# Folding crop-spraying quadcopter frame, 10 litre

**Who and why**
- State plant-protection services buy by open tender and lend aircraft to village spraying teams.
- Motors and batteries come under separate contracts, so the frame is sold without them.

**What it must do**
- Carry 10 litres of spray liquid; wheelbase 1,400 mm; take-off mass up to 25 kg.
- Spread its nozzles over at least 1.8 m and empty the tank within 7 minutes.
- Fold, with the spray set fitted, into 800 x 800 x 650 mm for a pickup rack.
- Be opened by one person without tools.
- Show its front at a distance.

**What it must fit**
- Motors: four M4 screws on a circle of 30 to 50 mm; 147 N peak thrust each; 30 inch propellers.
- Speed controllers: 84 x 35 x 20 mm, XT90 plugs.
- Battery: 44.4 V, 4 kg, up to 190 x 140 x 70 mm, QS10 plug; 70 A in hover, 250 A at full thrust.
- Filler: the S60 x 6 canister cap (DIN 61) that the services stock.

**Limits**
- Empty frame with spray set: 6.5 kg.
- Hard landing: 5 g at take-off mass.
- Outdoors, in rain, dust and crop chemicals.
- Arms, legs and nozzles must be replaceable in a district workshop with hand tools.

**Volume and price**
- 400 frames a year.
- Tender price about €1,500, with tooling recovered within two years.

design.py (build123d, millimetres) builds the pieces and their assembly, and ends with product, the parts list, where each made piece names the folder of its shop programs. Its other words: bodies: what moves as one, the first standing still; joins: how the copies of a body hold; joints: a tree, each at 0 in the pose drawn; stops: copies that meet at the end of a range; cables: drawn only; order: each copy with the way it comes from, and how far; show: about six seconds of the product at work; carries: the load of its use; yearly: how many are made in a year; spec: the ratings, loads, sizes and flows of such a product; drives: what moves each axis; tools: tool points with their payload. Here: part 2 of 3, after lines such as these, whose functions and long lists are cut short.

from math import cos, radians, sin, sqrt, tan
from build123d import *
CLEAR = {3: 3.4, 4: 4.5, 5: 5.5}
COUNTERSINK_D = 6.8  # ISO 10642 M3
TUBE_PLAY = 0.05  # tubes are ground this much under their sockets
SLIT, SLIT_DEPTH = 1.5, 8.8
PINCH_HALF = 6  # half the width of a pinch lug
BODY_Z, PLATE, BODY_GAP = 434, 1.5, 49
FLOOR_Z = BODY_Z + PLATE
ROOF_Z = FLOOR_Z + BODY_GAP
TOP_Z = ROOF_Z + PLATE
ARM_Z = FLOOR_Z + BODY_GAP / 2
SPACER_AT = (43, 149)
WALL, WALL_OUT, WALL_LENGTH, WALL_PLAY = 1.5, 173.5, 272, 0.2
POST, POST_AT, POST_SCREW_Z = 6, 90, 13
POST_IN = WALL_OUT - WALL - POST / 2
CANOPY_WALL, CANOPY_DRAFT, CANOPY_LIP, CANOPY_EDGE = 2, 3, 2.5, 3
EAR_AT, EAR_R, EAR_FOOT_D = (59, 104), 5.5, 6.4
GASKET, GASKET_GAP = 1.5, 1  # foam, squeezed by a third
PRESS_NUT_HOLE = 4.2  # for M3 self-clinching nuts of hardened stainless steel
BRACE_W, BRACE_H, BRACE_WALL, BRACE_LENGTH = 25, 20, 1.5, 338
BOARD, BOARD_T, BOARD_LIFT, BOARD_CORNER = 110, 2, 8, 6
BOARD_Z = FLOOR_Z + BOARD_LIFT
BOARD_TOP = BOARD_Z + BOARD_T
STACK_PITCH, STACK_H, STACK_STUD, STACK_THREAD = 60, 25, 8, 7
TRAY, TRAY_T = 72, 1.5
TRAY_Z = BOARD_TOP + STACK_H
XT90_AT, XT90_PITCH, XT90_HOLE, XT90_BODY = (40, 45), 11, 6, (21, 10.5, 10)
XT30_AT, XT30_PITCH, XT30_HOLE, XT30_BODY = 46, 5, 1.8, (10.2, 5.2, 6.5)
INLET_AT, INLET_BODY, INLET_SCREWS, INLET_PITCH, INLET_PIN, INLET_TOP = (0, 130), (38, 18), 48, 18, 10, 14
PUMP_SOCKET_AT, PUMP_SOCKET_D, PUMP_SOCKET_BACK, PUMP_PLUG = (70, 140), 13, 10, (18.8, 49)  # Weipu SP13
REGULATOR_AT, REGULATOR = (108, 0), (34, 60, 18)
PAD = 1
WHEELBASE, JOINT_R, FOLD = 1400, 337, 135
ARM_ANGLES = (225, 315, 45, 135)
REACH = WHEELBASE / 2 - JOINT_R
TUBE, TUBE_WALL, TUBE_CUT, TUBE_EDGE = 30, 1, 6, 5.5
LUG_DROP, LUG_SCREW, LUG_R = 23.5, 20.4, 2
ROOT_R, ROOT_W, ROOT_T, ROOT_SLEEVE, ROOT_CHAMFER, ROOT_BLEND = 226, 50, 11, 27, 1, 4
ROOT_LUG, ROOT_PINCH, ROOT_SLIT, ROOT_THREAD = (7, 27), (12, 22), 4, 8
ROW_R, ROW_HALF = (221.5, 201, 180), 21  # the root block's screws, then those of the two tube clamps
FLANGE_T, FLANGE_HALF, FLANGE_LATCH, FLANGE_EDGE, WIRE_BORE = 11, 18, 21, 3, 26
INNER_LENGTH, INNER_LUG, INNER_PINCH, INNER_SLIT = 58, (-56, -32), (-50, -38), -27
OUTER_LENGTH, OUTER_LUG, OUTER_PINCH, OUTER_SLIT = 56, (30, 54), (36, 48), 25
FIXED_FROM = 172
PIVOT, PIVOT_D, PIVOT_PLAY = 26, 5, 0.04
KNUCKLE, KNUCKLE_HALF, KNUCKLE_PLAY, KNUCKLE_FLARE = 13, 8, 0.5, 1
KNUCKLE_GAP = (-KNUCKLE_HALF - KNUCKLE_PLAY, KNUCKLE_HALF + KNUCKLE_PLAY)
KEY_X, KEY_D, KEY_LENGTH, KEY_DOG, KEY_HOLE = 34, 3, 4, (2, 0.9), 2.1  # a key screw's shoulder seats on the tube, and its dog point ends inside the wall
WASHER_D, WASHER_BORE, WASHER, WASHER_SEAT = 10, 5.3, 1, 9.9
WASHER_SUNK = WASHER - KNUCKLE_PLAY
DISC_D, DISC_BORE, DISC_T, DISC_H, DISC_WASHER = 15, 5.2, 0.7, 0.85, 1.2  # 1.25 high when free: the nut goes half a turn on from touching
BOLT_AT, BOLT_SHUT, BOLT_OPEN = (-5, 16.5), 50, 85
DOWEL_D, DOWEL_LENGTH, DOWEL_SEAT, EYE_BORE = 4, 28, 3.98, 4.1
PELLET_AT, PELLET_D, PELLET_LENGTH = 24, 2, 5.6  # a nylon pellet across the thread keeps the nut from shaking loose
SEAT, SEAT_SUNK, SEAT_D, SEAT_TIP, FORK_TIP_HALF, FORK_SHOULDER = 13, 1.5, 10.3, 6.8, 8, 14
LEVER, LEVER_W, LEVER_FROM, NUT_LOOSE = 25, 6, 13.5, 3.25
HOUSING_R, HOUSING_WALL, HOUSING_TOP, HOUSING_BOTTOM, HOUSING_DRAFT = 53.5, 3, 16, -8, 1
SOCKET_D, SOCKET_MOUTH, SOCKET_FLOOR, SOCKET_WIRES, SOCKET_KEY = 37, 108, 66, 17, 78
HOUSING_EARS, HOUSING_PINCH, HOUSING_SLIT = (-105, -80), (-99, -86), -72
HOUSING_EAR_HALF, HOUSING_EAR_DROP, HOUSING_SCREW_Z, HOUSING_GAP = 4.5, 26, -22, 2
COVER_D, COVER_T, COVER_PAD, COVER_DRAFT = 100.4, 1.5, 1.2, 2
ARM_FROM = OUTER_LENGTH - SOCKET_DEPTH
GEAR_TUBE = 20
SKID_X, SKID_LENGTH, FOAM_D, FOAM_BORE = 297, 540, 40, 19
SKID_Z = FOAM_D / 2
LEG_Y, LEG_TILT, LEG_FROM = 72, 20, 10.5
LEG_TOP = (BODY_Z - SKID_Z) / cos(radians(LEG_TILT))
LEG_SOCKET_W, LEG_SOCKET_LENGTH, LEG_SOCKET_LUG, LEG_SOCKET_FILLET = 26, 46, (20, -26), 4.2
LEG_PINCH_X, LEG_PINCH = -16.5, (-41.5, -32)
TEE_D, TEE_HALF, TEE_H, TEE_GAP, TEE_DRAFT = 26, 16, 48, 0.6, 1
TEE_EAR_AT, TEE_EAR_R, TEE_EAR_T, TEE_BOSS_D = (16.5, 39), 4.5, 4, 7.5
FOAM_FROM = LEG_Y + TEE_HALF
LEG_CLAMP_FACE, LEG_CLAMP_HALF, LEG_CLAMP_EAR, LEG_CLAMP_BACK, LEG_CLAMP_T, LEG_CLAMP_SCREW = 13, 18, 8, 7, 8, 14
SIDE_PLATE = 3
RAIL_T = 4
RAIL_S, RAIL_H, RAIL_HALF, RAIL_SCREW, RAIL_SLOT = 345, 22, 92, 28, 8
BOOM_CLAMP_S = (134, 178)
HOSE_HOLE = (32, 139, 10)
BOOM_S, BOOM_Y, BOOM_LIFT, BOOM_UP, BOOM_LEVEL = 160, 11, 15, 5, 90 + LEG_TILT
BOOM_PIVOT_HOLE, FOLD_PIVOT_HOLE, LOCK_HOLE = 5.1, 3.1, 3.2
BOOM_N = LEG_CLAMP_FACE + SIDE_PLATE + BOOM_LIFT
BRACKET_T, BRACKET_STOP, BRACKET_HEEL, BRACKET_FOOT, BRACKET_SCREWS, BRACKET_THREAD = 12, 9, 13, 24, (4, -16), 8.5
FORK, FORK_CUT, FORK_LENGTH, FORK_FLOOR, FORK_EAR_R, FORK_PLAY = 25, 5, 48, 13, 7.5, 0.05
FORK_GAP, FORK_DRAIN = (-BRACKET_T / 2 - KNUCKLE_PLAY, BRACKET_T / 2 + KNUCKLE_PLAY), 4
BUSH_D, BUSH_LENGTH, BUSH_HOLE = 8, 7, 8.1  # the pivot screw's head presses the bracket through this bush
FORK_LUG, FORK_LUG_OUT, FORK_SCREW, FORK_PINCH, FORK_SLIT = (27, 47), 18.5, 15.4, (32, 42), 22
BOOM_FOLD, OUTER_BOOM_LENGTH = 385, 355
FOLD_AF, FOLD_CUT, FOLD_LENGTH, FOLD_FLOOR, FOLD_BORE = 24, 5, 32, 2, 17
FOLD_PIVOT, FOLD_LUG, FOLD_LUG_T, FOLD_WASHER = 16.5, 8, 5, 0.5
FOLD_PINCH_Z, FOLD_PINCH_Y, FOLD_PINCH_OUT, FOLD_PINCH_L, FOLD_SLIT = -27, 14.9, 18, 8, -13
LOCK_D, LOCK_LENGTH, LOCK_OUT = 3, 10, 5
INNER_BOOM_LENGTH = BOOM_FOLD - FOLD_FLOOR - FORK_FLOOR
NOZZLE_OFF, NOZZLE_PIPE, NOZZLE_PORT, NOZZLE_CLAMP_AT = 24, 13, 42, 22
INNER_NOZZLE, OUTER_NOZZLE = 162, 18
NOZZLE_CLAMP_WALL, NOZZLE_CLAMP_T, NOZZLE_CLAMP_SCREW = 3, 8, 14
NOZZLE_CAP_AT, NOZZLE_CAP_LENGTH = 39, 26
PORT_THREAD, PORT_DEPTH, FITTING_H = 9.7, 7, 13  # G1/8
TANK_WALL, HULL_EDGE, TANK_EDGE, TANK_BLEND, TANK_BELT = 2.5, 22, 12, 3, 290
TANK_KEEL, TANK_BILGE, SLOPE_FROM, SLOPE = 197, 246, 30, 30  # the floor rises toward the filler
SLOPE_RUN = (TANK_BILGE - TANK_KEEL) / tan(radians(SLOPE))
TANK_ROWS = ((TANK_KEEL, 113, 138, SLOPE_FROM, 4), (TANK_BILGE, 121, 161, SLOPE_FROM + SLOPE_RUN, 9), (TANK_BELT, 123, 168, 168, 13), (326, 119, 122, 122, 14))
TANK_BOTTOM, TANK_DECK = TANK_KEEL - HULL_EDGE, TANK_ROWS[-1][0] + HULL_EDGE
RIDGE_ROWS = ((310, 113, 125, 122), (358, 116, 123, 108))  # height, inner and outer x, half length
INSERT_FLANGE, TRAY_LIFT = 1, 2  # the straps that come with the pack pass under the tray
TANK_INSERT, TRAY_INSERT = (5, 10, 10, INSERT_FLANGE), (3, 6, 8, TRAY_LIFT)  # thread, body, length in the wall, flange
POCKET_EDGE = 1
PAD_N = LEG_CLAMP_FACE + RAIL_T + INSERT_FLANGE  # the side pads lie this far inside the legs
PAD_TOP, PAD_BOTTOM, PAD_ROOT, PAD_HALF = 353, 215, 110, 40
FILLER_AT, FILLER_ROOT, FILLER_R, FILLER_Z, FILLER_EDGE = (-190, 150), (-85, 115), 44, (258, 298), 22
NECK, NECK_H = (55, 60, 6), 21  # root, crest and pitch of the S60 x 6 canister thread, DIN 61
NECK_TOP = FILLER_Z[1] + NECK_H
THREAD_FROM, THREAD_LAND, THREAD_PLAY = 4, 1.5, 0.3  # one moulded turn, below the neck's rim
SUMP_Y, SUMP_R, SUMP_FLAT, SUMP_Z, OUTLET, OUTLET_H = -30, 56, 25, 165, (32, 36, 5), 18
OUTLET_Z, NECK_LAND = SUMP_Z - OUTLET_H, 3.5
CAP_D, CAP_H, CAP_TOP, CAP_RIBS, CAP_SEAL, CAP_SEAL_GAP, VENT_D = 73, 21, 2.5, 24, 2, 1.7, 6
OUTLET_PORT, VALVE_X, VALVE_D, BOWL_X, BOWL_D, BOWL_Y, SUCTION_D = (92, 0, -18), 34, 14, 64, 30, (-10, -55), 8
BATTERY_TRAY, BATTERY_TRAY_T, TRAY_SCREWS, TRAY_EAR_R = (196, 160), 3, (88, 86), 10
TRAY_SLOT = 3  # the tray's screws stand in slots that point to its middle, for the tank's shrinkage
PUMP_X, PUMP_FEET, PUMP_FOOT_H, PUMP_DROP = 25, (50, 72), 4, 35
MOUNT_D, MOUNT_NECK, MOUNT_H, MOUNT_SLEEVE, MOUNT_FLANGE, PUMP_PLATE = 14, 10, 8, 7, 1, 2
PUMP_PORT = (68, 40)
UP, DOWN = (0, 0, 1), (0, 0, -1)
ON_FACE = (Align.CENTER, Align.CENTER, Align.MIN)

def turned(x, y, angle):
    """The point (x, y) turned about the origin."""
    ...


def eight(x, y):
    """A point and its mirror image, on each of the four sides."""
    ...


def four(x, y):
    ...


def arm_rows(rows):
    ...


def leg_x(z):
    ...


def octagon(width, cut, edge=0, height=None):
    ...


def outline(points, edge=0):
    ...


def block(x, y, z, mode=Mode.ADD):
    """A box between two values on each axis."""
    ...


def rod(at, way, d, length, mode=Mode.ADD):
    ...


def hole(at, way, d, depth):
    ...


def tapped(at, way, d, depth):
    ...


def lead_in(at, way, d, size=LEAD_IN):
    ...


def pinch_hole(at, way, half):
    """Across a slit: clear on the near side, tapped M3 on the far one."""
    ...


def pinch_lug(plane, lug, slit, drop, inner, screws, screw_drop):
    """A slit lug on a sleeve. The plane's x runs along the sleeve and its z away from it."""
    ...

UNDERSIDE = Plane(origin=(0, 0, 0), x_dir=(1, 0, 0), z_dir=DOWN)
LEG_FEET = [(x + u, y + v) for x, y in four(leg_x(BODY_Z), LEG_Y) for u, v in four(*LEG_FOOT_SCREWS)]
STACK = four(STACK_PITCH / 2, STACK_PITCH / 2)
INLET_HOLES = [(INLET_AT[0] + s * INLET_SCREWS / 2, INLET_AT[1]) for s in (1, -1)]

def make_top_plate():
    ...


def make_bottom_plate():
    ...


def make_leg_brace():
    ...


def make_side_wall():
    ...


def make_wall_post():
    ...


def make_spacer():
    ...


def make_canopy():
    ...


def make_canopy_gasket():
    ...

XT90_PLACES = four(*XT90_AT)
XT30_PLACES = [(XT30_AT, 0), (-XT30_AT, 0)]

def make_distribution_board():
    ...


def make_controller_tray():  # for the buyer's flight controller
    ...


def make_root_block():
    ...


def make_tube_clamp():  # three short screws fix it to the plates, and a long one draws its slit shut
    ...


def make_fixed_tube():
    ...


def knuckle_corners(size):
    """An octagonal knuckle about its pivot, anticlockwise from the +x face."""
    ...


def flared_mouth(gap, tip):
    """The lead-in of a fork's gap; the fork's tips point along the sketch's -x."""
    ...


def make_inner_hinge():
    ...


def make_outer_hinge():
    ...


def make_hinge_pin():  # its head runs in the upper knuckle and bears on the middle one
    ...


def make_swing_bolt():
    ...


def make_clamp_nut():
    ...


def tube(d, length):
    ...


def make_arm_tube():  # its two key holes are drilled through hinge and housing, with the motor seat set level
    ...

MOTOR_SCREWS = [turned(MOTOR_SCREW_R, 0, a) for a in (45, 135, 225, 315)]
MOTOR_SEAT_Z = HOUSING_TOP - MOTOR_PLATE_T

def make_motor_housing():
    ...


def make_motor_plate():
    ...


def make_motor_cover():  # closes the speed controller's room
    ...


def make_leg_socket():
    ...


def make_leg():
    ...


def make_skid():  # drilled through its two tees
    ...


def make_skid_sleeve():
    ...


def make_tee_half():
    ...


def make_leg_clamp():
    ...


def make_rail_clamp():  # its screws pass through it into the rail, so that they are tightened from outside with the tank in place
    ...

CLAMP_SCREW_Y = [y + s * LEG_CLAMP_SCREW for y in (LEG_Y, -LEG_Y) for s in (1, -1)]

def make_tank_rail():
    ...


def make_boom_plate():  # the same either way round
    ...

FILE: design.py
# ---------------------------------------------------------------- booms: z runs along the boom, x along the spray

def make_boom_bracket():  # its two flats stop the boom upright and level
    up, level = (turned(0, BRACKET_STOP, -a) for a in (BOOM_UP, BOOM_LEVEL))
    with BuildPart() as p:
        with BuildSketch(Plane.XZ):
            with BuildLine():
                ThreePointArc(level, turned(0, BRACKET_STOP - 0.5, -(BOOM_UP + BOOM_LEVEL) / 2), up)
                Polyline(up, (-BOOM_LIFT, up[1] + (BOOM_LIFT + up[0]) * tan(radians(BOOM_UP))), (-BOOM_LIFT, -BRACKET_FOOT), (-4, -BRACKET_FOOT), turned(BRACKET_HEEL, BRACKET_STOP, -BOOM_LEVEL), level)
            make_face()
            Circle(BOOM_PIVOT_HOLE / 2, mode=Mode.SUBTRACT)
        extrude(amount=BRACKET_T / 2, both=True)
        hole((0, BRACKET_T / 2, 0), (0, -1, 0), WASHER_SEAT, WASHER_SUNK)
        for z in BRACKET_SCREWS:
            tapped((-BOOM_LIFT, 0, z), (1, 0, 0), 4, BRACKET_THREAD)
    return p.part


FORK_SIDE = Plane(origin=(0, 0, 0), x_dir=(0, 0, 1), z_dir=(1, 0, 0))


def make_boom_fork():
    half, floor = FORK / 2, BRACKET_STOP + FORK_PLAY
    ear = turned(FORK_EAR_R, 0, -25)
    with BuildPart() as p:
        extrude(Pos(0, 0, -FORK_EAR_R) * octagon(FORK, FORK_CUT), amount=FORK_LENGTH + FORK_EAR_R)
        with BuildSketch(Plane.XZ):
            with BuildLine():
                ThreePointArc((-ear[0], ear[1]), (0, -FORK_EAR_R), ear)
                Polyline(ear, (half, floor), (half, FORK_LENGTH), (-half, FORK_LENGTH), (-half, floor), (-ear[0], ear[1]))
            make_face()
            Circle(BOOM_PIVOT_HOLE / 2, mode=Mode.SUBTRACT)
        extrude(amount=half, both=True, mode=Mode.INTERSECT)
        block((-half, half), FORK_GAP, (-FORK_EAR_R, floor), Mode.SUBTRACT)
        extrude(Plane.ZY * flared_mouth(FORK_GAP, -FORK_EAR_R), amount=half, both=True, mode=Mode.SUBTRACT)
        hole((0, 0, 0), (0, -1, 0), BUSH_HOLE, half)
        lead_in((0, -half, 0), (0, 1, 0), BUSH_HOLE)
        hole((0, 0, FORK_FLOOR), UP, GEAR_TUBE, FORK_LENGTH)
        hole((0, 0, FORK_FLOOR), DOWN, FORK_DRAIN, FORK_FLOOR - floor)  # lets rain out of the upright boom
        lead_in((0, 0, FORK_LENGTH), DOWN, GEAR_TUBE)
        pinch_lug(FORK_SIDE, FORK_LUG, (FORK_SLIT, FORK_LENGTH), FORK_LUG_OUT, half, FORK_PINCH, FORK_SCREW)
    return p.part


def make_inner_boom():
    with BuildPart() as p:
        tube(GEAR_TUBE, INNER_BOOM_LENGTH)
    return p.part


def make_outer_boom():
    with BuildPart() as p:
        tube(GEAR_TUBE, OUTER_BOOM_LENGTH)
    return p.part


FOLD_SIDE = Plane(origin=(0, 0, 0), x_dir=(0, 0, 1), z_dir=(0, 1, 0))
FOLD_PINCH_LUG = (FOLD_PINCH_Z - FOLD_PINCH_L / 2, FOLD_PINCH_Z + FOLD_PINCH_L / 2)
FOLD_LUG_X = (-FOLD_WASHER / 2 - FOLD_LUG_T, -FOLD_WASHER / 2)


def fold_sleeve(lock_d):
    """A sleeve with the pivot's lug on one side and the lock screw's on the other."""
    k, side = knuckle_corners(FOLD_LUG), FOLD_AF / 2 - FOLD_PIVOT
    lug = [(side, -FOLD_LUG / 2), k[7], k[0], k[1], k[2], k[3], k[4], (-FOLD_LUG / 2, 0), (side, 0)]
    extrude(octagon(FOLD_AF, FOLD_CUT), amount=-FOLD_LENGTH)
    for s, d in ((-1, FOLD_PIVOT_HOLE), (1, lock_d)):
        extrude(Plane.YZ.offset(FOLD_LUG_X[0]) * outline([(s * (FOLD_PIVOT + y), z) for y, z in lug]), amount=FOLD_LUG_T, dir=(1, 0, 0))
        hole((FOLD_LUG_X[0], s * FOLD_PIVOT, 0), (1, 0, 0), d, FOLD_LUG_T)
    hole((0, 0, -FOLD_FLOOR), DOWN, GEAR_TUBE, FOLD_LENGTH)
    lead_in((0, 0, -FOLD_LENGTH), UP, GEAR_TUBE)
    hole((0, 0, 0), DOWN, FOLD_BORE, FOLD_FLOOR)
    pinch_lug(FOLD_SIDE, FOLD_PINCH_LUG, (-FOLD_LENGTH, FOLD_SLIT), FOLD_PINCH_OUT, FOLD_AF / 2, (FOLD_PINCH_Z,), FOLD_PINCH_Y)


def make_tapped_fold():
    with BuildPart() as p:
        fold_sleeve(LOCK_D)
    return p.part


def make_plain_fold():
    with BuildPart() as p:
        fold_sleeve(LOCK_HOLE)
    return p.part


NOZZLE_CLAMP_HALF = NOZZLE_PIPE / 2 + NOZZLE_CLAMP_WALL


def make_nozzle_clamp():  # one screw across the waist draws both bores shut
    with BuildPart() as p:
        with BuildSketch() as s:
            Circle(GEAR_TUBE / 2 + NOZZLE_CLAMP_WALL)
            with Locations((NOZZLE_OFF / 2, 0)):
                SlotCenterToCenter(NOZZLE_OFF, 2 * NOZZLE_CLAMP_HALF)
            fillet(s.vertices().filter_by_position(Axis.X, 5, 12), 3.2)
            Circle(GEAR_TUBE / 2, mode=Mode.SUBTRACT)
            with Locations((NOZZLE_OFF, 0)):
                Circle(NOZZLE_PIPE / 2, mode=Mode.SUBTRACT)
            Rectangle(NOZZLE_OFF, SLIT, align=(Align.MIN, Align.CENTER), mode=Mode.SUBTRACT)
        extrude(amount=NOZZLE_CLAMP_T / 2, both=True)
        lead_in((0, 0, NOZZLE_CLAMP_T / 2), DOWN, GEAR_TUBE)
        lead_in((NOZZLE_OFF, 0, NOZZLE_CLAMP_T / 2), DOWN, NOZZLE_PIPE)
        pinch_hole((NOZZLE_CLAMP_SCREW, 0, 0), (0, 1, 0), NOZZLE_CLAMP_HALF)
    return p.part


# ---------------------------------------------------------------- tank, drawn in place

def pad_x(z):
    return leg_x(z) - (PAD_N + TANK_EDGE) / cos(radians(LEG_TILT))


def valleys(solid):
    """The sharp inside edges of a solid."""
    normals = {}
    for face in solid.faces():
        for edge in face.edges():
            normals.setdefault(edge, []).append(face.normal_at(edge @ 0.5))
    return [e for e, n in normals.items() if len(n) == 2 and n[0].get_angle(n[1]) > 3 and solid.is_inside(e @ 0.5 + (n[0] - n[1]).normalized() * 0.2)]


# Each neck's rim, z out of the tank, with its thread and height
RIMS = [(Pos(*FILLER_AT, NECK_TOP), NECK, NECK_H), (Pos(0, SUMP_Y, OUTLET_Z) * Rot(180, 0, 0), OUTLET, OUTLET_H)]


def neck_thread(size, play=0, turns=1):
    """Turns of a neck's thread, from just under its rim at z = 0 downward; with play, the groove that it runs in."""
    root, crest, pitch = size
    z, foot, land = -THREAD_FROM - pitch, pitch / 4 + play, THREAD_LAND / 2 + play
    section = Plane.XZ * outline([(root / 2 - 0.5, z - foot), (crest / 2 + play, z - land), (crest / 2 + play, z + land), (root / 2 - 0.5, z + foot)])
    turn = Solid.sweep(section.face(), Edge.make_helix(pitch, pitch, root / 2, center=(0, 0, z)), is_frenet=True)
    return [Pos(0, 0, -k * pitch) * turn for k in range(turns)]


def neck(d, length, edge):
    with BuildPart() as p:
        rod((0, 0, 0), DOWN, d, length)
        if edge:
            chamfer(p.edges().sort_by(Axis.Z)[-1], edge)
    return p.part


def tank_skin(inset):
    """The outside of the tank; with an inset, the room inside it."""
    hull = [(s * u, way * v, z) for z, x, front, rear, cut in TANK_ROWS for way, y in ((-1, front), (1, rear)) for u, v in ((x, y - cut), (x - cut, y)) for s in (1, -1)]
    ridges = [[(s * x, v * y, z) for z, *sides, y in RIDGE_ROWS for x in sides for v in (1, -1)] for s in (1, -1)]
    pad_rows = ((PAD_TOP, pad_x(PAD_TOP), 117, PAD_HALF - 2), (TANK_BELT, pad_x(TANK_BELT), PAD_ROOT, PAD_HALF), (PAD_BOTTOM, PAD_ROOT + 8, PAD_ROOT - 8, PAD_HALF - 2))
    pads = [[(s * x, v * y, z) for z, *sides, y in pad_rows for x in sides for v in (1, -1)] for s in (1, -1)]
    hull, lumps = offset(ConvexPolyhedron(hull), HULL_EDGE - inset), [offset(ConvexPolyhedron(points), TANK_EDGE - inset) for points in (*ridges, *pads)]
    with BuildPart() as filler:
        with BuildSketch(Plane.XY.offset(FILLER_Z[0] + inset)):
            SlotCenterPoint((Vector(FILLER_AT) + Vector(FILLER_ROOT)) / 2, FILLER_AT, 2 * (FILLER_R - inset))
        extrude(amount=FILLER_Z[1] - FILLER_Z[0] - 2 * inset)
        fillet(filler.faces().sort_by(Axis.Z)[-1].edges(), 6.5 - inset)
        fillet(filler.faces().sort_by(Axis.Z)[0].edges(), FILLER_EDGE - inset)
    necks = [rim * Pos(0, 0, -inset) * neck(size[0] - 2 * inset, high + 2 * TANK_WALL, inset / 3) for rim, size, high in RIMS]
    sump = [(0, SUMP_Z + inset), (SUMP_FLAT - inset / 4, SUMP_Z + inset), (SUMP_R - inset / 4, TANK_BOTTOM + 5 + inset), (0, TANK_BOTTOM + 9)]
    with BuildPart() as p:
        add(hull)
        revolve(Pos(0, SUMP_Y) * Plane.XZ.location * outline(sump), Axis((0, SUMP_Y, 0), UP))
        for blended in (filler.part, lumps[:2], lumps[2:], necks):
            add(blended)
            fillet(valleys(p.part), TANK_BLEND + inset)
    return p.part


SIDES = (1, -1)
LEGS = [Rot(0, 0, 90 - 90 * s) * Pos(SKID_X, 0, SKID_Z) * Rot(0, -LEG_TILT, 0) for s in SIDES]


def facing(place, at, way):
    """A place at a point of another, with its z along way."""
    return place * Location(Plane(origin=at, z_dir=way))


UNDER_SLOPE = Pos(0, SLOPE_FROM, TANK_KEEL) * Rot(SLOPE, 0, 0) * Pos(PUMP_X, SLOPE_RUN / cos(radians(SLOPE)) / 2, -HULL_EDGE)

# The underside of each insert's flange, z out of the tank
RAIL_INSERTS = [facing(leg, (-PAD_N, y, RAIL_S), (1, 0, 0)) for leg in LEGS for y in (RAIL_SCREW, 0, -RAIL_SCREW)]
TRAY_HOLES = [(x, s * TRAY_SCREWS[1]) for s in (1, -1) for x in (-TRAY_SCREWS[0], 0, TRAY_SCREWS[0])]
TRAY_INSERTS = [Pos(x, y, TANK_DECK) for x, y in TRAY_HOLES]
PUMP_HOLES = four(PUMP_FEET[0] / 2, PUMP_FEET[1] / 2)
PUMP_INSERTS = [UNDER_SLOPE * Pos(x, y) * Rot(180, 0, 0) for x, y in PUMP_HOLES]
INSERTS = RAIL_INSERTS + PUMP_INSERTS


def insert_pocket(d, length, wall):
    """The blind pocket of an insert; with a wall, the boss that closes it inside the tank."""
    r, root = d / 2 + wall, POCKET_EDGE * bool(wall)
    with BuildSketch(Plane.XZ) as s:
        Polygon((0, 0), (0, -length - wall), (r, -length - wall), *[(r, -wall - root), (r + 2 * root, root - wall)] * bool(wall), (r + 2 * root, 0), align=None)
        fillet(s.vertices().sort_by_distance((r, -length - wall, 0))[0], POCKET_EDGE + 1.2 * wall)
    return Solid.revolve(s.sketch.face(), 360, Axis.Z)


def insert_pockets(wall):
    return [place * insert_pocket(d, length, wall) for places, (_, d, length, _) in ((INSERTS, TANK_INSERT), (TRAY_INSERTS, TRAY_INSERT)) for place in places]


def tank_outside():
    skin, pockets, threads = tank_skin(0), insert_pockets(0), [rim * turn for rim, size, _ in RIMS for turn in neck_thread(size)]
    with BuildPart() as p:
        add(skin)
        add(threads)
        add(pockets, mode=Mode.SUBTRACT)
    return p.part


def make_tank_blank():  # one moulding with both necks; no fixing goes through its wall
    outside, room = tank_outside(), tank_skin(TANK_WALL).cut(*insert_pockets(TANK_WALL))
    with BuildPart() as p:
        add(outside)
        add(room, mode=Mode.SUBTRACT)
    return p.part


def make_tank():
    blank = make_tank_blank()
    with BuildPart() as p:
        add(blank)
        for rim, size, _ in RIMS:
            with Locations(rim):
                Cylinder(size[0] / 2 - NECK_LAND, 4 * TANK_WALL, mode=Mode.SUBTRACT)
    return p.part


TRAY_SLOTS = [(Vector(at), Vector(at).normalized() * TRAY_SLOT / 2) for at in TRAY_HOLES]  # each one's middle, and from there to its end


def make_battery_tray():
    with BuildPart() as p:
        with BuildSketch() as plan:
            Rectangle(*BATTERY_TRAY)
            with Locations(*[(x, 0) for x, y in TRAY_HOLES if y > 0]):
                SlotCenterToCenter(2 * TRAY_SCREWS[1], 2 * TRAY_EAR_R, rotation=90)
            fillet([v for v in plan.vertices() if abs(v.X) < TRAY_SCREWS[0] and abs(v.Y) < TRAY_SCREWS[1] - 1], 5)
            for s in (1, -1):
                with Locations((s * 36, 0)), GridLocations(1, 26, 1, 5):
                    SlotOverall(60, 5, rotation=s * 35, mode=Mode.SUBTRACT)
                with Locations((s * 86, 0)), GridLocations(1, 80, 1, 2):  # for 25 mm straps
                    SlotOverall(30, 4, rotation=90, mode=Mode.SUBTRACT)
        extrude(amount=BATTERY_TRAY_T)
        for width, depth, taper in ((CLEAR[3], BATTERY_TRAY_T, 0), (COUNTERSINK_D, (COUNTERSINK_D - CLEAR[3]) / 2, 45)):  # countersunk: the pack lies flat over the screws
            with BuildSketch(Plane.XY.offset(BATTERY_TRAY_T)):
                for middle, half in TRAY_SLOTS:
                    SlotCenterPoint(middle, middle + half, width)
            extrude(amount=-depth, taper=taper, mode=Mode.SUBTRACT)
    return p.part


# ---------------------------------------------------------------- bought parts

def hex_recess(top, af, depth):
    with BuildSketch() as s:
        RegularPolygon(af / 2, 6, major_radius=False)
    extrude(Pos(0, 0, top) * s.sketch, amount=-depth, mode=Mode.SUBTRACT)


def hexagon(z, af, height):
    with BuildSketch() as s:
        RegularPolygon(af / 2, 6, major_radius=False)
    extrude(Pos(0, 0, z) * s.sketch, amount=height)


def make_cap_screw(d, length):  # ISO 4762
    head, key = {3: (5.5, 2.5), 4: (7, 3), 5: (8.5, 4)}[d]
    with BuildPart() as p:
        rod((0, 0, 0), UP, head, d)
        chamfer(p.edges().sort_by(Axis.Z)[-1], d / 12)
        rod((0, 0, 0), DOWN, d, length)
        hex_recess(d, key, 0.55 * d)
    return p.part


def make_button_screw(d, length):  # ISO 7380
    head, key = {3: (5.7, 2), 5: (9.5, 3)}[d]
    with BuildPart() as p:
        revolve(Plane.XZ * outline([(0, -length), (d / 2, -length), (d / 2, 0), (head / 2, 0), (head / 2, 0.08 * d), (0.45 * head, 0.22 * d), (0.62 * key, 0.55 * d), (0, 0.55 * d)]), Axis.Z)
        hex_recess(0.55 * d, key, 0.35 * d)
    return p.part


def make_countersunk_screw(length):  # ISO 10642 M3
    with BuildPart() as p:
        revolve(Plane.XZ * outline([(0, -length), (1.5, -length), (1.5, -1.86), (3.36, 0), (0, 0)]), Axis.Z)
        hex_recess(0, 2, 1.3)
    return p.part


def make_key_screw():  # ISO 4028; z = 0 is the shoulder of its dog point
    with BuildPart() as p:
        rod((0, 0, 0), UP, KEY_D, KEY_LENGTH - KEY_DOG[1])
        rod((0, 0, 0), DOWN, *KEY_DOG)
        hex_recess(KEY_LENGTH - KEY_DOG[1], 1.5, 1.5)
    return p.part


def make_lock_nut(d):
    af, body, high = {3: (5.5, 2.4, 4), 5: (8, 4.7, 6.2)}[d]
    with BuildPart() as p:
        hexagon(0, af, body)
        rod((0, 0, 0), UP, 0.93 * af, high)
        hole((0, 0, 0), UP, d, high)
    return p.part


def make_ring(outer, bore, height):  # washers and plain spacers
    with BuildPart() as p:
        rod((0, 0, 0), UP, outer, height)
        hole((0, 0, 0), UP, bore, height)
    return p.part


def make_disc_spring():  # as fitted
    rise = DISC_H - DISC_T
    with BuildPart() as p:
        revolve(Plane.XZ * outline([(DISC_BORE / 2, rise), (DISC_D / 2, 0), (DISC_D / 2, DISC_T), (DISC_BORE / 2, DISC_H)]), Axis.Z)
    return p.part


def make_stand_off(height, stud=0):  # hexagonal, M3
    with BuildPart() as p:
        hexagon(0, 5.5, height)
        hole((0, 0, 0), UP, 3, STACK_THREAD - bool(stud))
        if stud:
            rod((0, 0, height), UP, 3, stud)
        else:
            hole((0, 0, height), DOWN, 3, STACK_THREAD)
    return p.part


def make_dowel():
    with BuildPart() as p:
        rod((0, 0, 0), UP, DOWEL_D, DOWEL_LENGTH)
        chamfer(p.edges().filter_by(GeomType.CIRCLE), 0.4)
    return p.part


def make_press_nut():  # self-clinching, M3
    with BuildPart() as p:
        rod((0, 0, 0), UP, 6.3, 1.5)
        rod((0, 0, 0), DOWN, PRESS_NUT_HOLE, 0.9)
        hole((0, 0, -0.9), UP, 3, 2.4)
    return p.part


def make_pellet():  # the nut covers both its ends over its whole travel
    with BuildPart() as p:
        rod((-PELLET_LENGTH / 2, 0, 0), (1, 0, 0), PELLET_D + 0.1, PELLET_LENGTH)
    return p.part


def make_lock_screw():  # DIN 464 M3
    with BuildPart() as p:
        with BuildSketch(Plane.XY.offset(5)):
            Circle(6)
            with PolarLocations(6.2, 20):
                Circle(0.6, mode=Mode.SUBTRACT)
        extrude(amount=2.5)
        rod((0, 0, 0), UP, 6, 5)
        rod((0, 0, 0), DOWN, LOCK_D, LOCK_LENGTH)
    return p.part


def make_insert(d, body, length, flange):  # closed at its inner end, and threaded from its flange on; the knurl is left off
    with BuildPart() as p:
        rod((0, 0, 0), UP, body + 3, flange)
        rod((0, 0, 0), DOWN, body, length)
        fillet(p.edges().filter_by(GeomType.CIRCLE).sort_by(Axis.Z)[0], POCKET_EDGE)
        hole((0, 0, flange), DOWN, d, flange + length - 1)
    return p.part


def make_filler_cap():  # z = 0 is the neck's rim
    top, grooves = CAP_SEAL_GAP + CAP_TOP, neck_thread(NECK, THREAD_PLAY, 3)
    with BuildPart() as p:
        with BuildSketch(Plane.XY.offset(top - CAP_H)):
            Circle(CAP_D / 2)
        extrude(amount=CAP_H, taper=1)
        fillet(p.edges().sort_by(Axis.Z)[-1], 2)
        with BuildSketch(Plane.XY.offset(top - CAP_H)):
            with PolarLocations(CAP_D / 2 - 0.6, CAP_RIBS):
                Circle(1.5)
        extrude(amount=CAP_H - 2.5, taper=1.5)
        hole((0, 0, 0), UP, VENT_D, top)
        hole((0, 0, CAP_SEAL_GAP), DOWN, NECK[0] + 2 * THREAD_PLAY, CAP_H)
        add(grooves, mode=Mode.SUBTRACT)
    return p.part


def make_tube_plug():
    with BuildPart() as p:
        rod((0, 0, 0), UP, FOAM_D - 2, 2)  # closes the end of the foam sleeve too
        fillet(p.edges().sort_by(Axis.Z)[-1], 1.5)
        rod((0, 0, 0), DOWN, GEAR_TUBE - 2 * TUBE_WALL + 0.4, 12)
        hole((0, 0, 0), DOWN, GEAR_TUBE - 2 * TUBE_WALL - 3, 12)
    return p.part


def make_nozzle_body(through):
    valve = turned(0, 1, -33)
    valve = Vector(valve[0], 0, valve[1])
    root = Vector(13, 0, 0)
    with BuildPart() as p:
        start = -NOZZLE_PORT if through else -11
        rod((0, 0, start), UP, NOZZLE_PIPE - TUBE_PLAY, NOZZLE_PORT - start)
        rod((0, 0, 0), (1, 0, 0), 12, 8)
        rod((8, 0, 0), (1, 0, 0), 17, NOZZLE_CAP_AT + 2)
        rod(root, valve, 15, 30)
        with Locations(Plane(origin=root + valve * 29, z_dir=valve)):  # the anti-drip valve's nut and spring cap
            Cylinder(14.5, 10, align=ON_FACE)
            with PolarLocations(14, 6):
                Cylinder(1.8, 10, align=ON_FACE)
            with Locations((0, 0, 10)):
                Cone(13.5, 7, 5, align=ON_FACE)
            Cylinder(6, 24, align=ON_FACE)
        hole(root + valve * 50, valve, 3, 3)
        hole((0, 0, start if through else -4), UP, 6, 3 * NOZZLE_PORT)
        hole((0, 0, 0), (1, 0, 0), 5, 2 * NOZZLE_CAP_AT)
        for s in (1, -1)[: 1 + through]:
            hole((0, 0, s * NOZZLE_PORT), (0, 0, -s), PORT_THREAD, PORT_DEPTH + 1)
    return p.part


def make_nozzle_cap():  # bayonet cap with its flat-fan tip
    with BuildPart() as p:
        revolve(Plane.XZ * outline([(8.5, 0), (13, 0), (13.5, 1), (13.5, 9), (12, 10), (12, 15), (10, 16), (10, 22), (6.5, 23), (6.5, NOZZLE_CAP_LENGTH + 1), (1, NOZZLE_CAP_LENGTH + 1), (1, 20), (2.5, 18), (2.5, 10), (8.5, 10)]), Axis.Z)
        for s in (1, -1):
            extrude(Plane.YZ * outline([(s * 9, 12), (s * 12.5, 9), (s * 12.5, 2), (s * 16.5, 4), (s * 16.5, NOZZLE_CAP_LENGTH), (s * 9, 21)]), amount=1.3, both=True)
            block((s * 11.2, s * 14), (-5, 5), (4, 8), Mode.SUBTRACT)
        block((-7, 7), (-1, 1), (NOZZLE_CAP_LENGTH - 1, NOZZLE_CAP_LENGTH + 1), Mode.SUBTRACT)  # the fan spreads along the boom
    return p.part


def make_hose_fitting():
    with BuildPart() as p:
        hexagon(0, 12, 5)
        rod((0, 0, 0), UP, 12, FITTING_H - 2)
        rod((0, 0, 0), DOWN, PORT_THREAD, PORT_DEPTH)
        hole((0, 0, -PORT_DEPTH), UP, 4, 30)
        hole((0, 0, 0), UP, 6, 30)
        hole((0, 0, 6), UP, 8, 30)
    return p.part


def make_fitting_collet():
    with BuildPart() as p:
        rod((0, 0, 6), UP, 8, FITTING_H - 6)
        rod((0, 0, FITTING_H - 0.5), UP, 13, 3)
        hole((0, 0, 0), UP, 6, 30)
    return p.part


def make_cap_vent():
    with BuildPart() as p:
        rod((0, 0, 0), UP, 12, 2)
        fillet(p.edges().sort_by(Axis.Z)[-1], 1.5)
        rod((0, 0, 0), DOWN, VENT_D + 0.8, CAP_TOP)
        with Locations(Plane(origin=(0, 0, -CAP_TOP), z_dir=DOWN)):  # the barb
            Cone(VENT_D / 2 + 1.2, VENT_D / 2 - 0.5, 3.5, align=ON_FACE)
        hole((0, 0, 2), DOWN, 1.5, 8)
    return p.part


def make_strainer():  # nut, elbow, valve housing and filter head, with an 8 mm push-in port; z = 0 is the outlet's rim
    z, grooves = OUTLET_PORT[2], [Rot(180, 0, 0) * turn for turn in neck_thread(OUTLET, THREAD_PLAY, 3)]
    with BuildPart() as p:
        rod((0, 0, -4), UP, OUTLET[1] + 7, OUTLET_H)
        hole((0, 0, 0), UP, OUTLET[0] + 2 * THREAD_PLAY, OUTLET_H)
        add(grooves, mode=Mode.SUBTRACT)
        rod((0, 0, 0), DOWN, 18, 9 - z)
        rod((0, 0, z), (1, 0, 0), 15, OUTLET_PORT[0])
        rod((VALVE_X, -10, z), (0, 1, 0), VALVE_D + 6, 22)
        rod((BOWL_X, BOWL_Y[0], z), (0, 1, 0), BOWL_D + 2, 22)
        hole((0, 0, 0), DOWN, 12, 5 - z)
        hole((0, 0, z), (1, 0, 0), SUCTION_D, OUTLET_PORT[0])
        hole((VALVE_X, -10, z), (0, 1, 0), VALVE_D, 19)
        hole((BOWL_X, BOWL_Y[0], z), (0, 1, 0), BOWL_D - 5, 17)
    return p.part


def make_strainer_valve():
    with BuildPart() as p:
        rod((0, 8.9, 0), (0, -1, 0), VALVE_D - 0.05, 22)
        block((-20, 7), (-16, -12), (-4, 4))
        hole((-VALVE_D, 0, 0), (1, 0, 0), SUCTION_D, 2 * VALVE_D)
    return p.part


def make_strainer_bowl():  # it unscrews from the head, with the screen in it
    length = BOWL_Y[0] - BOWL_Y[1]
    with BuildPart() as p:
        rod((0, 0, 0), UP, BOWL_D, length)
        fillet(p.edges().sort_by(Axis.Z)[-1], 4)
        hole((0, 0, 0), UP, BOWL_D - 5, length - 3)
    return p.part


def make_pump():  # x along its shaft
    foot = PUMP_DROP - INSERT_FLANGE - PUMP_FOOT_H
    with BuildPart() as p:
        rod((-48, 0, 0), (1, 0, 0), 50, 88)
        fillet(p.edges().sort_by(Axis.X)[0], 4)
        extrude(Plane.YZ.offset(38) * octagon(56, 8, 4), amount=46)
        with BuildSketch(Plane.XY.offset(foot - PUMP_PLATE)):
            RectangleRounded(PUMP_FEET[0] + 16, PUMP_FEET[1] + 16, 8)
            with Locations(*PUMP_HOLES):
                Circle(MOUNT_NECK / 2, mode=Mode.SUBTRACT)
        extrude(amount=PUMP_PLATE)
        block((-30, 30), (-12, 12), (20, foot - PUMP_PLATE))
        rod((PUMP_PORT[0], -PUMP_PORT[1], 0), (0, 1, 0), 15, 2 * PUMP_PORT[1])
        hole((PUMP_PORT[0], -PUMP_PORT[1], 0), (0, 1, 0), 8, 2 * PUMP_PORT[1])
        hole((-36, 0, 0), (1, 0, 0), 37, 62)
        hole((-45, 0, 0), (1, 0, 0), 6.05, 98)
        hole((39, 0, 0), (1, 0, 0), 22, 10)
        hole((-32, 0, 0), DOWN, 3, 30)
    return p.part


def make_pump_rotor():  # armature, shaft and eccentric, which the diaphragm keeps dry
    with BuildPart() as p:
        rod((-44.9, 0, 0), (1, 0, 0), 6, 97.8)
        rod((-28, 0, 0), (1, 0, 0), 36, 46)
        rod((40, 0, 1.5), (1, 0, 0), 16, 8)
    return p.part


def make_pump_foot():
    with BuildPart() as p:
        rod((0, 0, 0), UP, MOUNT_D, PUMP_FOOT_H)
        rod((0, 0, 0), UP, MOUNT_NECK, MOUNT_H)
        rod((0, 0, MOUNT_H), DOWN, MOUNT_D, MOUNT_H - PUMP_FOOT_H - PUMP_PLATE)
        hole((0, 0, 0), UP, MOUNT_SLEEVE, MOUNT_H)
    return p.part


def make_foot_sleeve():  # the screw clamps this, and leaves the rubber free to work
    with BuildPart() as p:
        rod((0, 0, 0), UP, MOUNT_SLEEVE, MOUNT_H)
        rod((0, 0, MOUNT_H), UP, MOUNT_D, MOUNT_FLANGE)
        hole((0, 0, 0), UP, 5.3, MOUNT_H + MOUNT_FLANGE)
    return p.part


def make_hose_tee():  # an 8 mm stem, two 6 mm push-in ports
    with BuildPart() as p:
        rod((0, -12, 0), (0, 1, 0), 8, 26)
        rod((-20, 14, 0), (1, 0, 0), 13, 40)
        hole((0, -12, 0), (0, 1, 0), 5, 26)
        hole((-20, 14, 0), (1, 0, 0), 6, 40)
    return p.part


def make_socket(body, pitch, pin):  # AMASS XT30 and XT90, keyed by two cut corners
    with BuildPart() as p:
        with BuildSketch() as s:
            Rectangle(*body[:2])
            chamfer(s.vertices().group_by(Axis.X)[0], body[1] / 3.5)
        extrude(amount=2 * body[2])
        for x in (pitch / 2, -pitch / 2):
            rod((x, 0, 0), DOWN, pin - 0.2, BOARD_T + 1.5)
            hole((x, 0, 2 * body[2]), DOWN, pitch / 2.2, body[2])
    return p.part


def make_xt30_plug():
    with BuildPart() as p:
        with BuildSketch() as s:
            Rectangle(*XT30_BODY[:2])
            chamfer(s.vertices().group_by(Axis.X)[0], XT30_BODY[1] / 3.5)
        extrude(amount=9)
        for x in (XT30_PITCH / 2, -XT30_PITCH / 2):
            rod((x, 0, 0), DOWN, XT30_PITCH / 2.2, XT30_BODY[2] - 1)
    return p.part


def make_battery_inlet():  # QS10; its flange stands on the bottom plate, its mouth looks down
    with BuildPart() as p:
        with BuildSketch():
            SlotOverall(INLET_SCREWS + 10, INLET_BODY[1] + 5)
            with GridLocations(INLET_SCREWS, 1, 2, 1):  # its brass M3 inserts
                Circle(1.5, mode=Mode.SUBTRACT)
        extrude(amount=4.5)
        with BuildSketch(Plane.XY.offset(-14)):
            RectangleRounded(*INLET_BODY, 2)
        extrude(amount=22)
        with BuildSketch(Plane.XY.offset(-14)) as mouth:
            Rectangle(INLET_BODY[0] - 3, INLET_BODY[1] - 3)
            chamfer(mouth.vertices().group_by(Axis.X)[0], 3.5)
            with GridLocations(INLET_PITCH, 1, 2, 1):
                Circle(INLET_PIN / 2, mode=Mode.SUBTRACT)
        extrude(amount=13, mode=Mode.SUBTRACT)
        for s in (1, -1):
            rod((s * INLET_PITCH / 2, 0, 0), UP, INLET_PIN, INLET_TOP)
    return p.part


PLUG_FACE, PLUG_THREAD = -2, 8


def make_pump_socket():  # its flange lies under the bottom plate
    with BuildPart() as p:
        rod((0, 0, 0), DOWN, 19.5, -PLUG_FACE)
        rod((0, 0, PUMP_SOCKET_BACK), DOWN, PUMP_SOCKET_D, PUMP_SOCKET_BACK - PLUG_FACE + PLUG_THREAD)
    return p.part


def make_pump_socket_nut():
    with BuildPart() as p:
        hexagon(0, 17, 4)
        hole((0, 0, 0), UP, PUMP_SOCKET_D, 4)
    return p.part


def make_pump_plug():  # coupling ring, shell and the gland that grips the lead
    d, length = PUMP_PLUG
    with BuildPart() as p:
        rod((0, 0, 0), DOWN, d, 12)
        rod((0, 0, 0), DOWN, 15, length)
        hexagon(3 - length, 15.5, 9)
        hole((0, 0, 0), DOWN, PUMP_SOCKET_D, PLUG_THREAD + 1)
        hole((0, 0, -length), UP, 5, 5)
    return p.part


def make_grommet():
    with BuildPart() as p:
        rod((0, 0, -1.5), UP, HOSE_HOLE[2] + 3, SIDE_PLATE + 3)
        block((-9, 9), (-9, 9), (0, SIDE_PLATE), Mode.SUBTRACT)
        rod((0, 0, 0), UP, HOSE_HOLE[2], SIDE_PLATE)
        hole((0, 0, -2), UP, 6.5, SIDE_PLATE + 4)
    return p.part

def make_module(size):  # a cased unit, with a socket bay at each end
    with BuildPart() as p:
        Box(*size, align=ON_FACE)
        fillet(p.edges().filter_by(Axis.Z), 3)
        chamfer(p.faces().sort_by(Axis.Z)[-1].edges(), 1)
        for s in (1, -1):
            block((-size[0] / 3, size[0] / 3), (s * size[1] / 2, s * (size[1] / 2 - 2)), (size[2] / 4, 3 * size[2] / 4), Mode.SUBTRACT)
    return p.part


def make_adhesive_pad():
    with BuildPart() as p:
        Box(20, 20, PAD, align=ON_FACE)
    return p.part


# ---------------------------------------------------------------- places

WORLD = Location()
ARMS = [Rot(0, 0, a) * Pos(0, 0, ARM_Z) for a in ARM_ANGLES]
ROOTS = [a * Pos(ROOT_R, 0, 0) for a in ARMS]
JOINTS = [a * Pos(JOINT_R, 0, 0) for a in ARMS]
OUTERS = [j * Pos(0, -PIVOT, 0) * Rot(0, 0, -FOLD) * Pos(0, PIVOT, 0) for j in JOINTS]
MOTORS = [o * Pos(REACH, 0, 0) for o in OUTERS]
BOLTS = [j * Pos(*BOLT_AT) * Rot(0, 0, BOLT_OPEN) * Rot(0, 90, 0) for j in JOINTS]
WALLS = [Rot(0, 0, a) for a in (0, 90, 180, 270)]
ON_LEGS = [leg * Pos(0, y, 0) for leg in LEGS for y in (LEG_Y, -LEG_Y)]
BRACKETS = [leg * Pos(BOOM_N, -BOOM_Y, BOOM_S) for leg in LEGS]
FORKS = [b * Rot(0, BOOM_UP, 0) for b in BRACKETS]
TIPS = [f * Pos(0, 2 * FOLD_PIVOT, 0) for f in FORKS]  # the outer tubes, folded back beside the inner ones
PLAIN_FOLDS = [f * Pos(0, 0, BOOM_FOLD) * Rot(0, 0, 180) for f in FORKS]
TAPPED_FOLDS = [t * Pos(0, 0, BOOM_FOLD) for t in TIPS]
INNER_NOZZLES = [f * Pos(NOZZLE_OFF, 0, INNER_NOZZLE) * Rot(180, 0, 0) for f in FORKS]
OUTER_NOZZLES = [t * Pos(NOZZLE_OFF, 0, OUTER_NOZZLE) for t in TIPS]
NOZZLES = INNER_NOZZLES + OUTER_NOZZLES
NOZZLE_CLAMPS = [n * Pos(-NOZZLE_OFF, 0, NOZZLE_CLAMP_AT) for n in NOZZLES]
FITTINGS = [facing(n, (0, 0, NOZZLE_PORT), UP) for n in NOZZLES] + [facing(n, (0, 0, -NOZZLE_PORT), DOWN) for n in INNER_NOZZLES]
CAP, STRAINER = RIMS[0][0], Pos(0, SUMP_Y, OUTLET_Z)
VALVE = STRAINER * Pos(VALVE_X, 0, OUTLET_PORT[2])
PUMP = UNDER_SLOPE * Pos(0, 0, -PUMP_DROP)
UPRIGHT = Plane(origin=(0, 0, 0), x_dir=(0, 1, 0), z_dir=(1, 0, 0)).location  # stands a flat plate across a pair of legs
# The outer face of the ear that each friction pivot squeezes, z away from it
ARM_EARS = [facing(j, (0, -PIVOT, -FLANGE_HALF), DOWN) for j in JOINTS]
BOOM_EARS = [facing(b, (0, FORK / 2, 0), (0, 1, 0)) for b in BRACKETS]
CLAMP_SHORT = [turned(r, -ROW_HALF, a) for a in ARM_ANGLES for r in ROW_R[1:]]
CLAMP_LONG = [turned(r, ROW_HALF, a) for a in ARM_ANGLES for r in ROW_R[1:]]


def on_top(points, z):
    return [Pos(x, y, z) for x, y in points]


def beneath(points, z):
    return [Pos(x, y, z) * Rot(180, 0, 0) for x, y in points]


def pinch_places(places, plane, screws, drop):
    return [facing(p, plane.from_local_coords((x, -PINCH_HALF, drop)), -plane.y_dir) for p in places for x in screws]


if __name__ == "__main__":
    root_block, inner_hinge, outer_hinge, swing_bolt, clamp_nut, housing = make_root_block(), make_inner_hinge(), make_outer_hinge(), make_swing_bolt(), make_clamp_nut(), make_motor_housing()
    wall, post, spacer, tube_clamp, fixed_tube, arm_tube = make_side_wall(), make_wall_post(), make_spacer(), make_tube_clamp(), make_fixed_tube(), make_arm_tube()
    hinge_pin, motor_plate, motor_cover, dowel, key_screw = make_hinge_pin(), make_motor_plate(), make_motor_cover(), make_dowel(), make_key_screw()
    leg_socket, leg, skid, sleeve, tee_half, leg_clamp = make_leg_socket(), make_leg(), make_skid(), make_skid_sleeve(), make_tee_half(), make_leg_clamp()
    rail, boom_plate, bracket, fork, inner_boom, outer_boom = make_tank_rail(), make_boom_plate(), make_boom_bracket(), make_boom_fork(), make_inner_boom(), make_outer_boom()
    tapped_fold, plain_fold, nozzle_clamp, lock_screw, plug = make_tapped_fold(), make_plain_fold(), make_nozzle_clamp(), make_lock_screw(), make_tube_plug()
    through_nozzle, end_nozzle, nozzle_cap, fitting, collet = make_nozzle_body(True), make_nozzle_body(False), make_nozzle_cap(), make_hose_fitting(), make_fitting_collet()
    m3 = {length: make_cap_screw(3, length) for length in (6, 8, 12, 16, 25, 30, 35)}
    m4x10, m5x40, tray_screw = make_cap_screw(4, 10), make_cap_screw(5, 40), make_countersunk_screw(10)
    button = {size: make_button_screw(*size) for size in ((3, 8), (5, 12), (5, 16))}
    nut = {d: make_lock_nut(d) for d in (3, 5)}
    washer, fold_washer, short_spacer, long_spacer = make_ring(WASHER_D, WASHER_BORE, WASHER), make_ring(7, 3.2, FOLD_WASHER), make_stand_off(BOARD_LIFT, STACK_STUD), make_stand_off(STACK_H)
    press_nut, insert, tray_insert, pump_foot, brace, rail_clamp = make_press_nut(), make_insert(*TANK_INSERT), make_insert(*TRAY_INSERT), make_pump_foot(), make_leg_brace(), make_rail_clamp()
    disc_spring, disc_washer, bush = make_disc_spring(), make_ring(DISC_D, WASHER_BORE, DISC_WASHER), make_ring(BUSH_D, 5.1, BUSH_LENGTH)
    pellet, foot_sleeve, grommet = make_pellet(), make_foot_sleeve(), make_grommet()
    xt90, xt30 = make_socket(XT90_BODY, XT90_PITCH, XT90_HOLE), make_socket(XT30_BODY, XT30_PITCH, XT30_HOLE)
    tee_screw_x = TEE_GAP / 2 + TEE_EAR_T

    assembly = Compound(children=[
        Pos(0, 0, BODY_Z) * make_bottom_plate(),  # Bottom plate-1
        Pos(0, 0, ROOF_Z) * make_top_plate(),  # Top plate-1
        *[w * Pos(0, WALL_OUT, ARM_Z) * Rot(90, 0, 0) * wall for w in WALLS],  # Side wall
        *[w * Pos(x, POST_IN, FLOOR_Z) * post for w in WALLS for x in (POST_AT, -POST_AT)],  # Wall post
        *[facing(w, (x, WALL_OUT, ARM_Z + z), (0, 1, 0)) * button[3, 8] for w in WALLS for x, z in four(POST_AT, POST_SCREW_Z)],  # Wall screw
        *[p * m3[6] for p in beneath(eight(POST_AT, POST_IN), BODY_Z)],  # Post screw
        *[p * spacer for p in on_top(eight(*SPACER_AT), FLOOR_Z)],  # Spacer
        *[p * m3[8] for p in beneath(eight(*SPACER_AT), BODY_Z) + on_top(eight(*SPACER_AT), TOP_Z)],  # Spacer screw
        Pos(0, 0, TOP_Z + GASKET_GAP) * make_canopy(),  # Canopy-1
        Pos(0, 0, TOP_Z) * make_canopy_gasket(),  # Canopy gasket-1
        *[p * press_nut for p in beneath(eight(*EAR_AT), ROOF_Z)],  # Press nut
        *[p * button[3, 8] for p in on_top(eight(*EAR_AT), TOP_Z + GASKET_GAP + CANOPY_WALL)],  # Canopy screw

        Pos(0, 0, BOARD_Z) * make_distribution_board(),  # Distribution board-1
        *[p * xt90 for p in on_top(XT90_PLACES, BOARD_TOP)],  # Arm power socket
        *[p * Rot(0, 0, 90) * xt30 for p in on_top(XT30_PLACES, BOARD_TOP)],  # Auxiliary socket
        Pos(*XT30_PLACES[0], BOARD_TOP + 2 * XT30_BODY[2]) * Rot(0, 0, 90) * make_xt30_plug(),  # Auxiliary plug-1
        *[p * short_spacer for p in on_top(STACK, FLOOR_Z)],  # Board spacer
        *[p * long_spacer for p in on_top(STACK, BOARD_TOP)],  # Tray spacer
        Pos(0, 0, TRAY_Z) * make_controller_tray(),  # Controller tray-1
        *[p * m3[6] for p in beneath(STACK, BODY_Z) + on_top(STACK, TRAY_Z + TRAY_T)],  # Stack screw
        Pos(*REGULATOR_AT, FLOOR_Z) * make_adhesive_pad(),  # Adhesive pad-1
        Pos(*REGULATOR_AT, FLOOR_Z + PAD) * make_module(REGULATOR),  # Pump regulator-1
        Pos(*INLET_AT, FLOOR_Z) * make_battery_inlet(),  # Battery inlet-1
        *[p * m3[6] for p in beneath(INLET_HOLES, BODY_Z)],  # Inlet screw
        Pos(*PUMP_SOCKET_AT, BODY_Z) * make_pump_socket(),  # Pump socket-1
        Pos(*PUMP_SOCKET_AT, FLOOR_Z) * make_pump_socket_nut(),  # Pump socket nut-1
        Pos(*PUMP_SOCKET_AT, BODY_Z + PLUG_FACE) * make_pump_plug(),  # Pump plug-1

        *[r * root_block for r in ROOTS[:2]],  # Red root block
        *[r * root_block for r in ROOTS[2:]],  # Black root block
        *[p * m3[8] for p in beneath(arm_rows(ROW_R[:1]), BODY_Z) + on_top(arm_rows(ROW_R[:1]), TOP_Z)],  # Root screw
        *[a * Pos(r, 0, 0) * tube_clamp for a in ARMS for r in ROW_R[1:]],  # Tube clamp
        *[p * m3[25] for p in on_top(CLAMP_LONG, TOP_Z)],  # Clamp screw
        *[p * m3[8] for p in beneath(CLAMP_LONG + CLAMP_SHORT, BODY_Z) + on_top(CLAMP_SHORT, TOP_Z)],  # Clamp foot screw
        *[a * Pos(FIXED_FROM, 0, 0) * fixed_tube for a in ARMS],  # Fixed tube
        *[p * m3[12] for p in pinch_places(ROOTS, UNDERSIDE, ROOT_PINCH, LUG_SCREW)],  # Root pinch screw
        *[j * inner_hinge for j in JOINTS[:2]],  # Red inner hinge
        *[j * inner_hinge for j in JOINTS[2:]],  # Black inner hinge
        *[p * m3[12] for p in pinch_places(JOINTS, UNDERSIDE, INNER_PINCH, LUG_SCREW)],  # Inner pinch screw
        *[j * Pos(*BOLT_AT, -FLANGE_HALF) * dowel for j in JOINTS],  # Bolt dowel
        *[b * swing_bolt for b in BOLTS[:2]],  # Red swing bolt
        *[b * swing_bolt for b in BOLTS[2:]],  # Black swing bolt
        *[b * Pos(0, 0, PELLET_AT) * pellet for b in BOLTS],  # Locking pellet
        *[b * Pos(0, 0, SEAT + NUT_LOOSE) * clamp_nut for b in BOLTS[:2]],  # Red clamp nut
        *[b * Pos(0, 0, SEAT + NUT_LOOSE) * clamp_nut for b in BOLTS[2:]],  # Black clamp nut

        *[o * outer_hinge for o in OUTERS[:2]],  # Red outer hinge
        *[o * outer_hinge for o in OUTERS[2:]],  # Black outer hinge
        *[e * Pos(0, 0, z) * washer for e in ARM_EARS for z in (-KNUCKLE_GAP[0] - FLANGE_HALF - WASHER, 0)],  # Hinge washer
        *[e * Pos(0, 0, WASHER) * disc_washer for e in ARM_EARS + BOOM_EARS],  # Spring seat washer
        *[e * Pos(0, 0, WASHER + DISC_WASHER) * disc_spring for e in ARM_EARS + BOOM_EARS],  # Disc spring
        *[j * Pos(0, -PIVOT, KNUCKLE_HALF) * Rot(0, 0, -FOLD) * hinge_pin for j in JOINTS],  # Hinge pin
        *[e * Pos(0, 0, WASHER + DISC_WASHER + DISC_H) * nut[5] for e in ARM_EARS],  # Hinge nut
        *[p * m3[12] for p in pinch_places(OUTERS, UNDERSIDE, OUTER_PINCH, LUG_SCREW)],  # Outer pinch screw
        *[o * Pos(ARM_FROM, 0, 0) * Rot(0, 90, 0) * arm_tube for o in OUTERS],  # Arm tube
        *[o * Pos(x, 0, (TUBE - TUBE_PLAY) / 2) * key_screw for o in OUTERS for x in (KEY_X, REACH - SOCKET_KEY)],  # Key screw
        *[m * housing for m in MOTORS[:2]],  # Red motor housing
        *[m * housing for m in MOTORS[2:]],  # Black motor housing
        *[facing(m, (x, HOUSING_EAR_HALF, HOUSING_SCREW_Z), (0, 1, 0)) * m3[16] for m in MOTORS for x in HOUSING_PINCH],  # Housing screw
        *[facing(m, (x, -HOUSING_EAR_HALF, HOUSING_SCREW_Z), (0, -1, 0)) * nut[3] for m in MOTORS for x in HOUSING_PINCH],  # Housing nut
        *[m * Pos(0, 0, MOTOR_SEAT_Z) * motor_plate for m in MOTORS],  # Motor plate
        *[m * Pos(0, 0, HOUSING_BOTTOM) * motor_cover for m in MOTORS],  # Motor cover
        *[m * p * m3[25] for m in MOTORS for p in beneath(MOTOR_SCREWS, HOUSING_BOTTOM - COVER_PAD)],  # Motor plate screw

        *[g * Pos(0, 0, LEG_TOP) * leg_socket for g in ON_LEGS],  # Leg socket
        *[Pos(0, s * LEG_Y, FLOOR_Z) * brace for s in SIDES],  # Leg brace
        *[p * m3[8] for p in on_top(LEG_FEET, FLOOR_Z + BRACE_WALL)],  # Socket screw
        *[facing(g, (LEG_PINCH_X, s * LEG_SOCKET_W / 2, LEG_TOP + z), (0, s, 0)) * m3[35] for g, s in zip(ON_LEGS, SIDES * 2) for z in LEG_PINCH],  # Socket pinch screw
        *[facing(g, (LEG_PINCH_X, -s * LEG_SOCKET_W / 2, LEG_TOP + z), (0, -s, 0)) * nut[3] for g, s in zip(ON_LEGS, SIDES * 2) for z in LEG_PINCH],  # Socket nut
        *[g * Pos(0, 0, LEG_FROM) * leg for g in ON_LEGS],  # Leg
        *[g * Pos(0, SKID_LENGTH / 2, 0) * Rot(90, 0, 0) * skid for g in LEGS],  # Skid
        *[g * Rot(0, 0, a) * tee_half for g in ON_LEGS for a in (0, 180)],  # Tee half
        *[facing(g, (tee_screw_x, s * TEE_EAR_AT[0], TEE_EAR_AT[1]), (1, 0, 0)) * m3[16] for g in ON_LEGS for s in (1, -1)],  # Tee screw
        *[facing(g, (-tee_screw_x, s * TEE_EAR_AT[0], TEE_EAR_AT[1]), (-1, 0, 0)) * nut[3] for g in ON_LEGS for s in (1, -1)],  # Tee nut
        *[facing(g, (TEE_D / 2 + 0.5, 0, 0), (1, 0, 0)) * m3[35] for g in ON_LEGS],  # Skid screw
        *[facing(g, (-TEE_D / 2 - 0.5, 0, 0), (-1, 0, 0)) * nut[3] for g in ON_LEGS],  # Skid nut
        *[facing(g, (0, s * FOAM_FROM, 0), (0, s, 0)) * sleeve for g in LEGS for s in (1, -1)],  # Skid sleeve
        *[facing(g, (0, s * SKID_LENGTH / 2, 0), (0, s, 0)) * plug for g in LEGS for s in (1, -1)],  # Skid plug
        *[g * Pos(0, 0, s) * leg_clamp for g in ON_LEGS for s in BOOM_CLAMP_S],  # Leg clamp
        *[g * Pos(0, 0, RAIL_S) * rail_clamp for g in ON_LEGS],  # Rail clamp
        *[g * Pos(LEG_CLAMP_FACE, 0, 0) * UPRIGHT * boom_plate for g in LEGS],  # Boom plate
        *[facing(g, (LEG_CLAMP_FACE, -HOSE_HOLE[0], HOSE_HOLE[1]), (1, 0, 0)) * grommet for g in LEGS],  # Hose grommet
        *[facing(g, (LEG_CLAMP_FACE + SIDE_PLATE, y, s), (1, 0, 0)) * m3[25] for g in LEGS for y in CLAMP_SCREW_Y for s in BOOM_CLAMP_S],  # Boom plate screw
        *[g * Pos(-LEG_CLAMP_FACE - RAIL_T, 0, RAIL_S) * UPRIGHT * rail for g in LEGS],  # Tank rail
        *[facing(g, (LEG_CLAMP_FACE, y, RAIL_S), (1, 0, 0)) * m3[30] for g in LEGS for y in CLAMP_SCREW_Y],  # Rail screw

        make_tank(),  # Tank-1
        *[p * insert for p in INSERTS],  # Tank insert
        *[p * Pos(0, 0, INSERT_FLANGE + RAIL_T) * button[5, 12] for p in RAIL_INSERTS],  # Tank screw
        *[p * tray_insert for p in TRAY_INSERTS],  # Tray insert
        Pos(0, 0, TANK_DECK + TRAY_LIFT) * make_battery_tray(),  # Battery tray-1
        *[p * Pos(0, 0, TRAY_LIFT + BATTERY_TRAY_T - 0.04) * tray_screw for p in TRAY_INSERTS],  # Tray screw
        CAP * make_filler_cap(),  # Filler cap-1
        CAP * Pos(0, 0, CAP_SEAL_GAP - CAP_SEAL) * make_ring(NECK[0] + 2 * THREAD_PLAY, NECK[0] - 3 * NECK_LAND, CAP_SEAL),  # Cap seal-1
        CAP * Pos(0, 0, CAP_SEAL_GAP + CAP_TOP) * make_cap_vent(),  # Cap vent-1
        STRAINER * make_strainer(),  # Strainer-1
        VALVE * make_strainer_valve(),  # Strainer valve-1
        facing(STRAINER, (BOWL_X, BOWL_Y[0], OUTLET_PORT[2]), (0, -1, 0)) * make_strainer_bowl(),  # Strainer bowl-1
        PUMP * make_pump(),  # Pump-1
        PUMP * make_pump_rotor(),  # Pump rotor-1
        *[p * Pos(0, 0, INSERT_FLANGE) * pump_foot for p in PUMP_INSERTS],  # Pump foot
        *[p * Pos(0, 0, INSERT_FLANGE) * foot_sleeve for p in PUMP_INSERTS],  # Foot sleeve
        *[p * Pos(0, 0, INSERT_FLANGE + MOUNT_H + MOUNT_FLANGE) * button[5, 16] for p in PUMP_INSERTS],  # Pump screw
        PUMP * Pos(*PUMP_PORT) * make_hose_tee(),  # Hose tee-1

        *[b * bracket for b in BRACKETS],  # Boom bracket
        *[facing(b, (-BOOM_LIFT - SIDE_PLATE, 0, z), (-1, 0, 0)) * m4x10 for b in BRACKETS for z in BRACKET_SCREWS],  # Bracket screw
        *[f * fork for f in FORKS],  # Boom fork
        *[e * Pos(0, 0, z) * washer for e in BOOM_EARS for z in (FORK_GAP[1] - FORK / 2 - WASHER, 0)],  # Boom washer
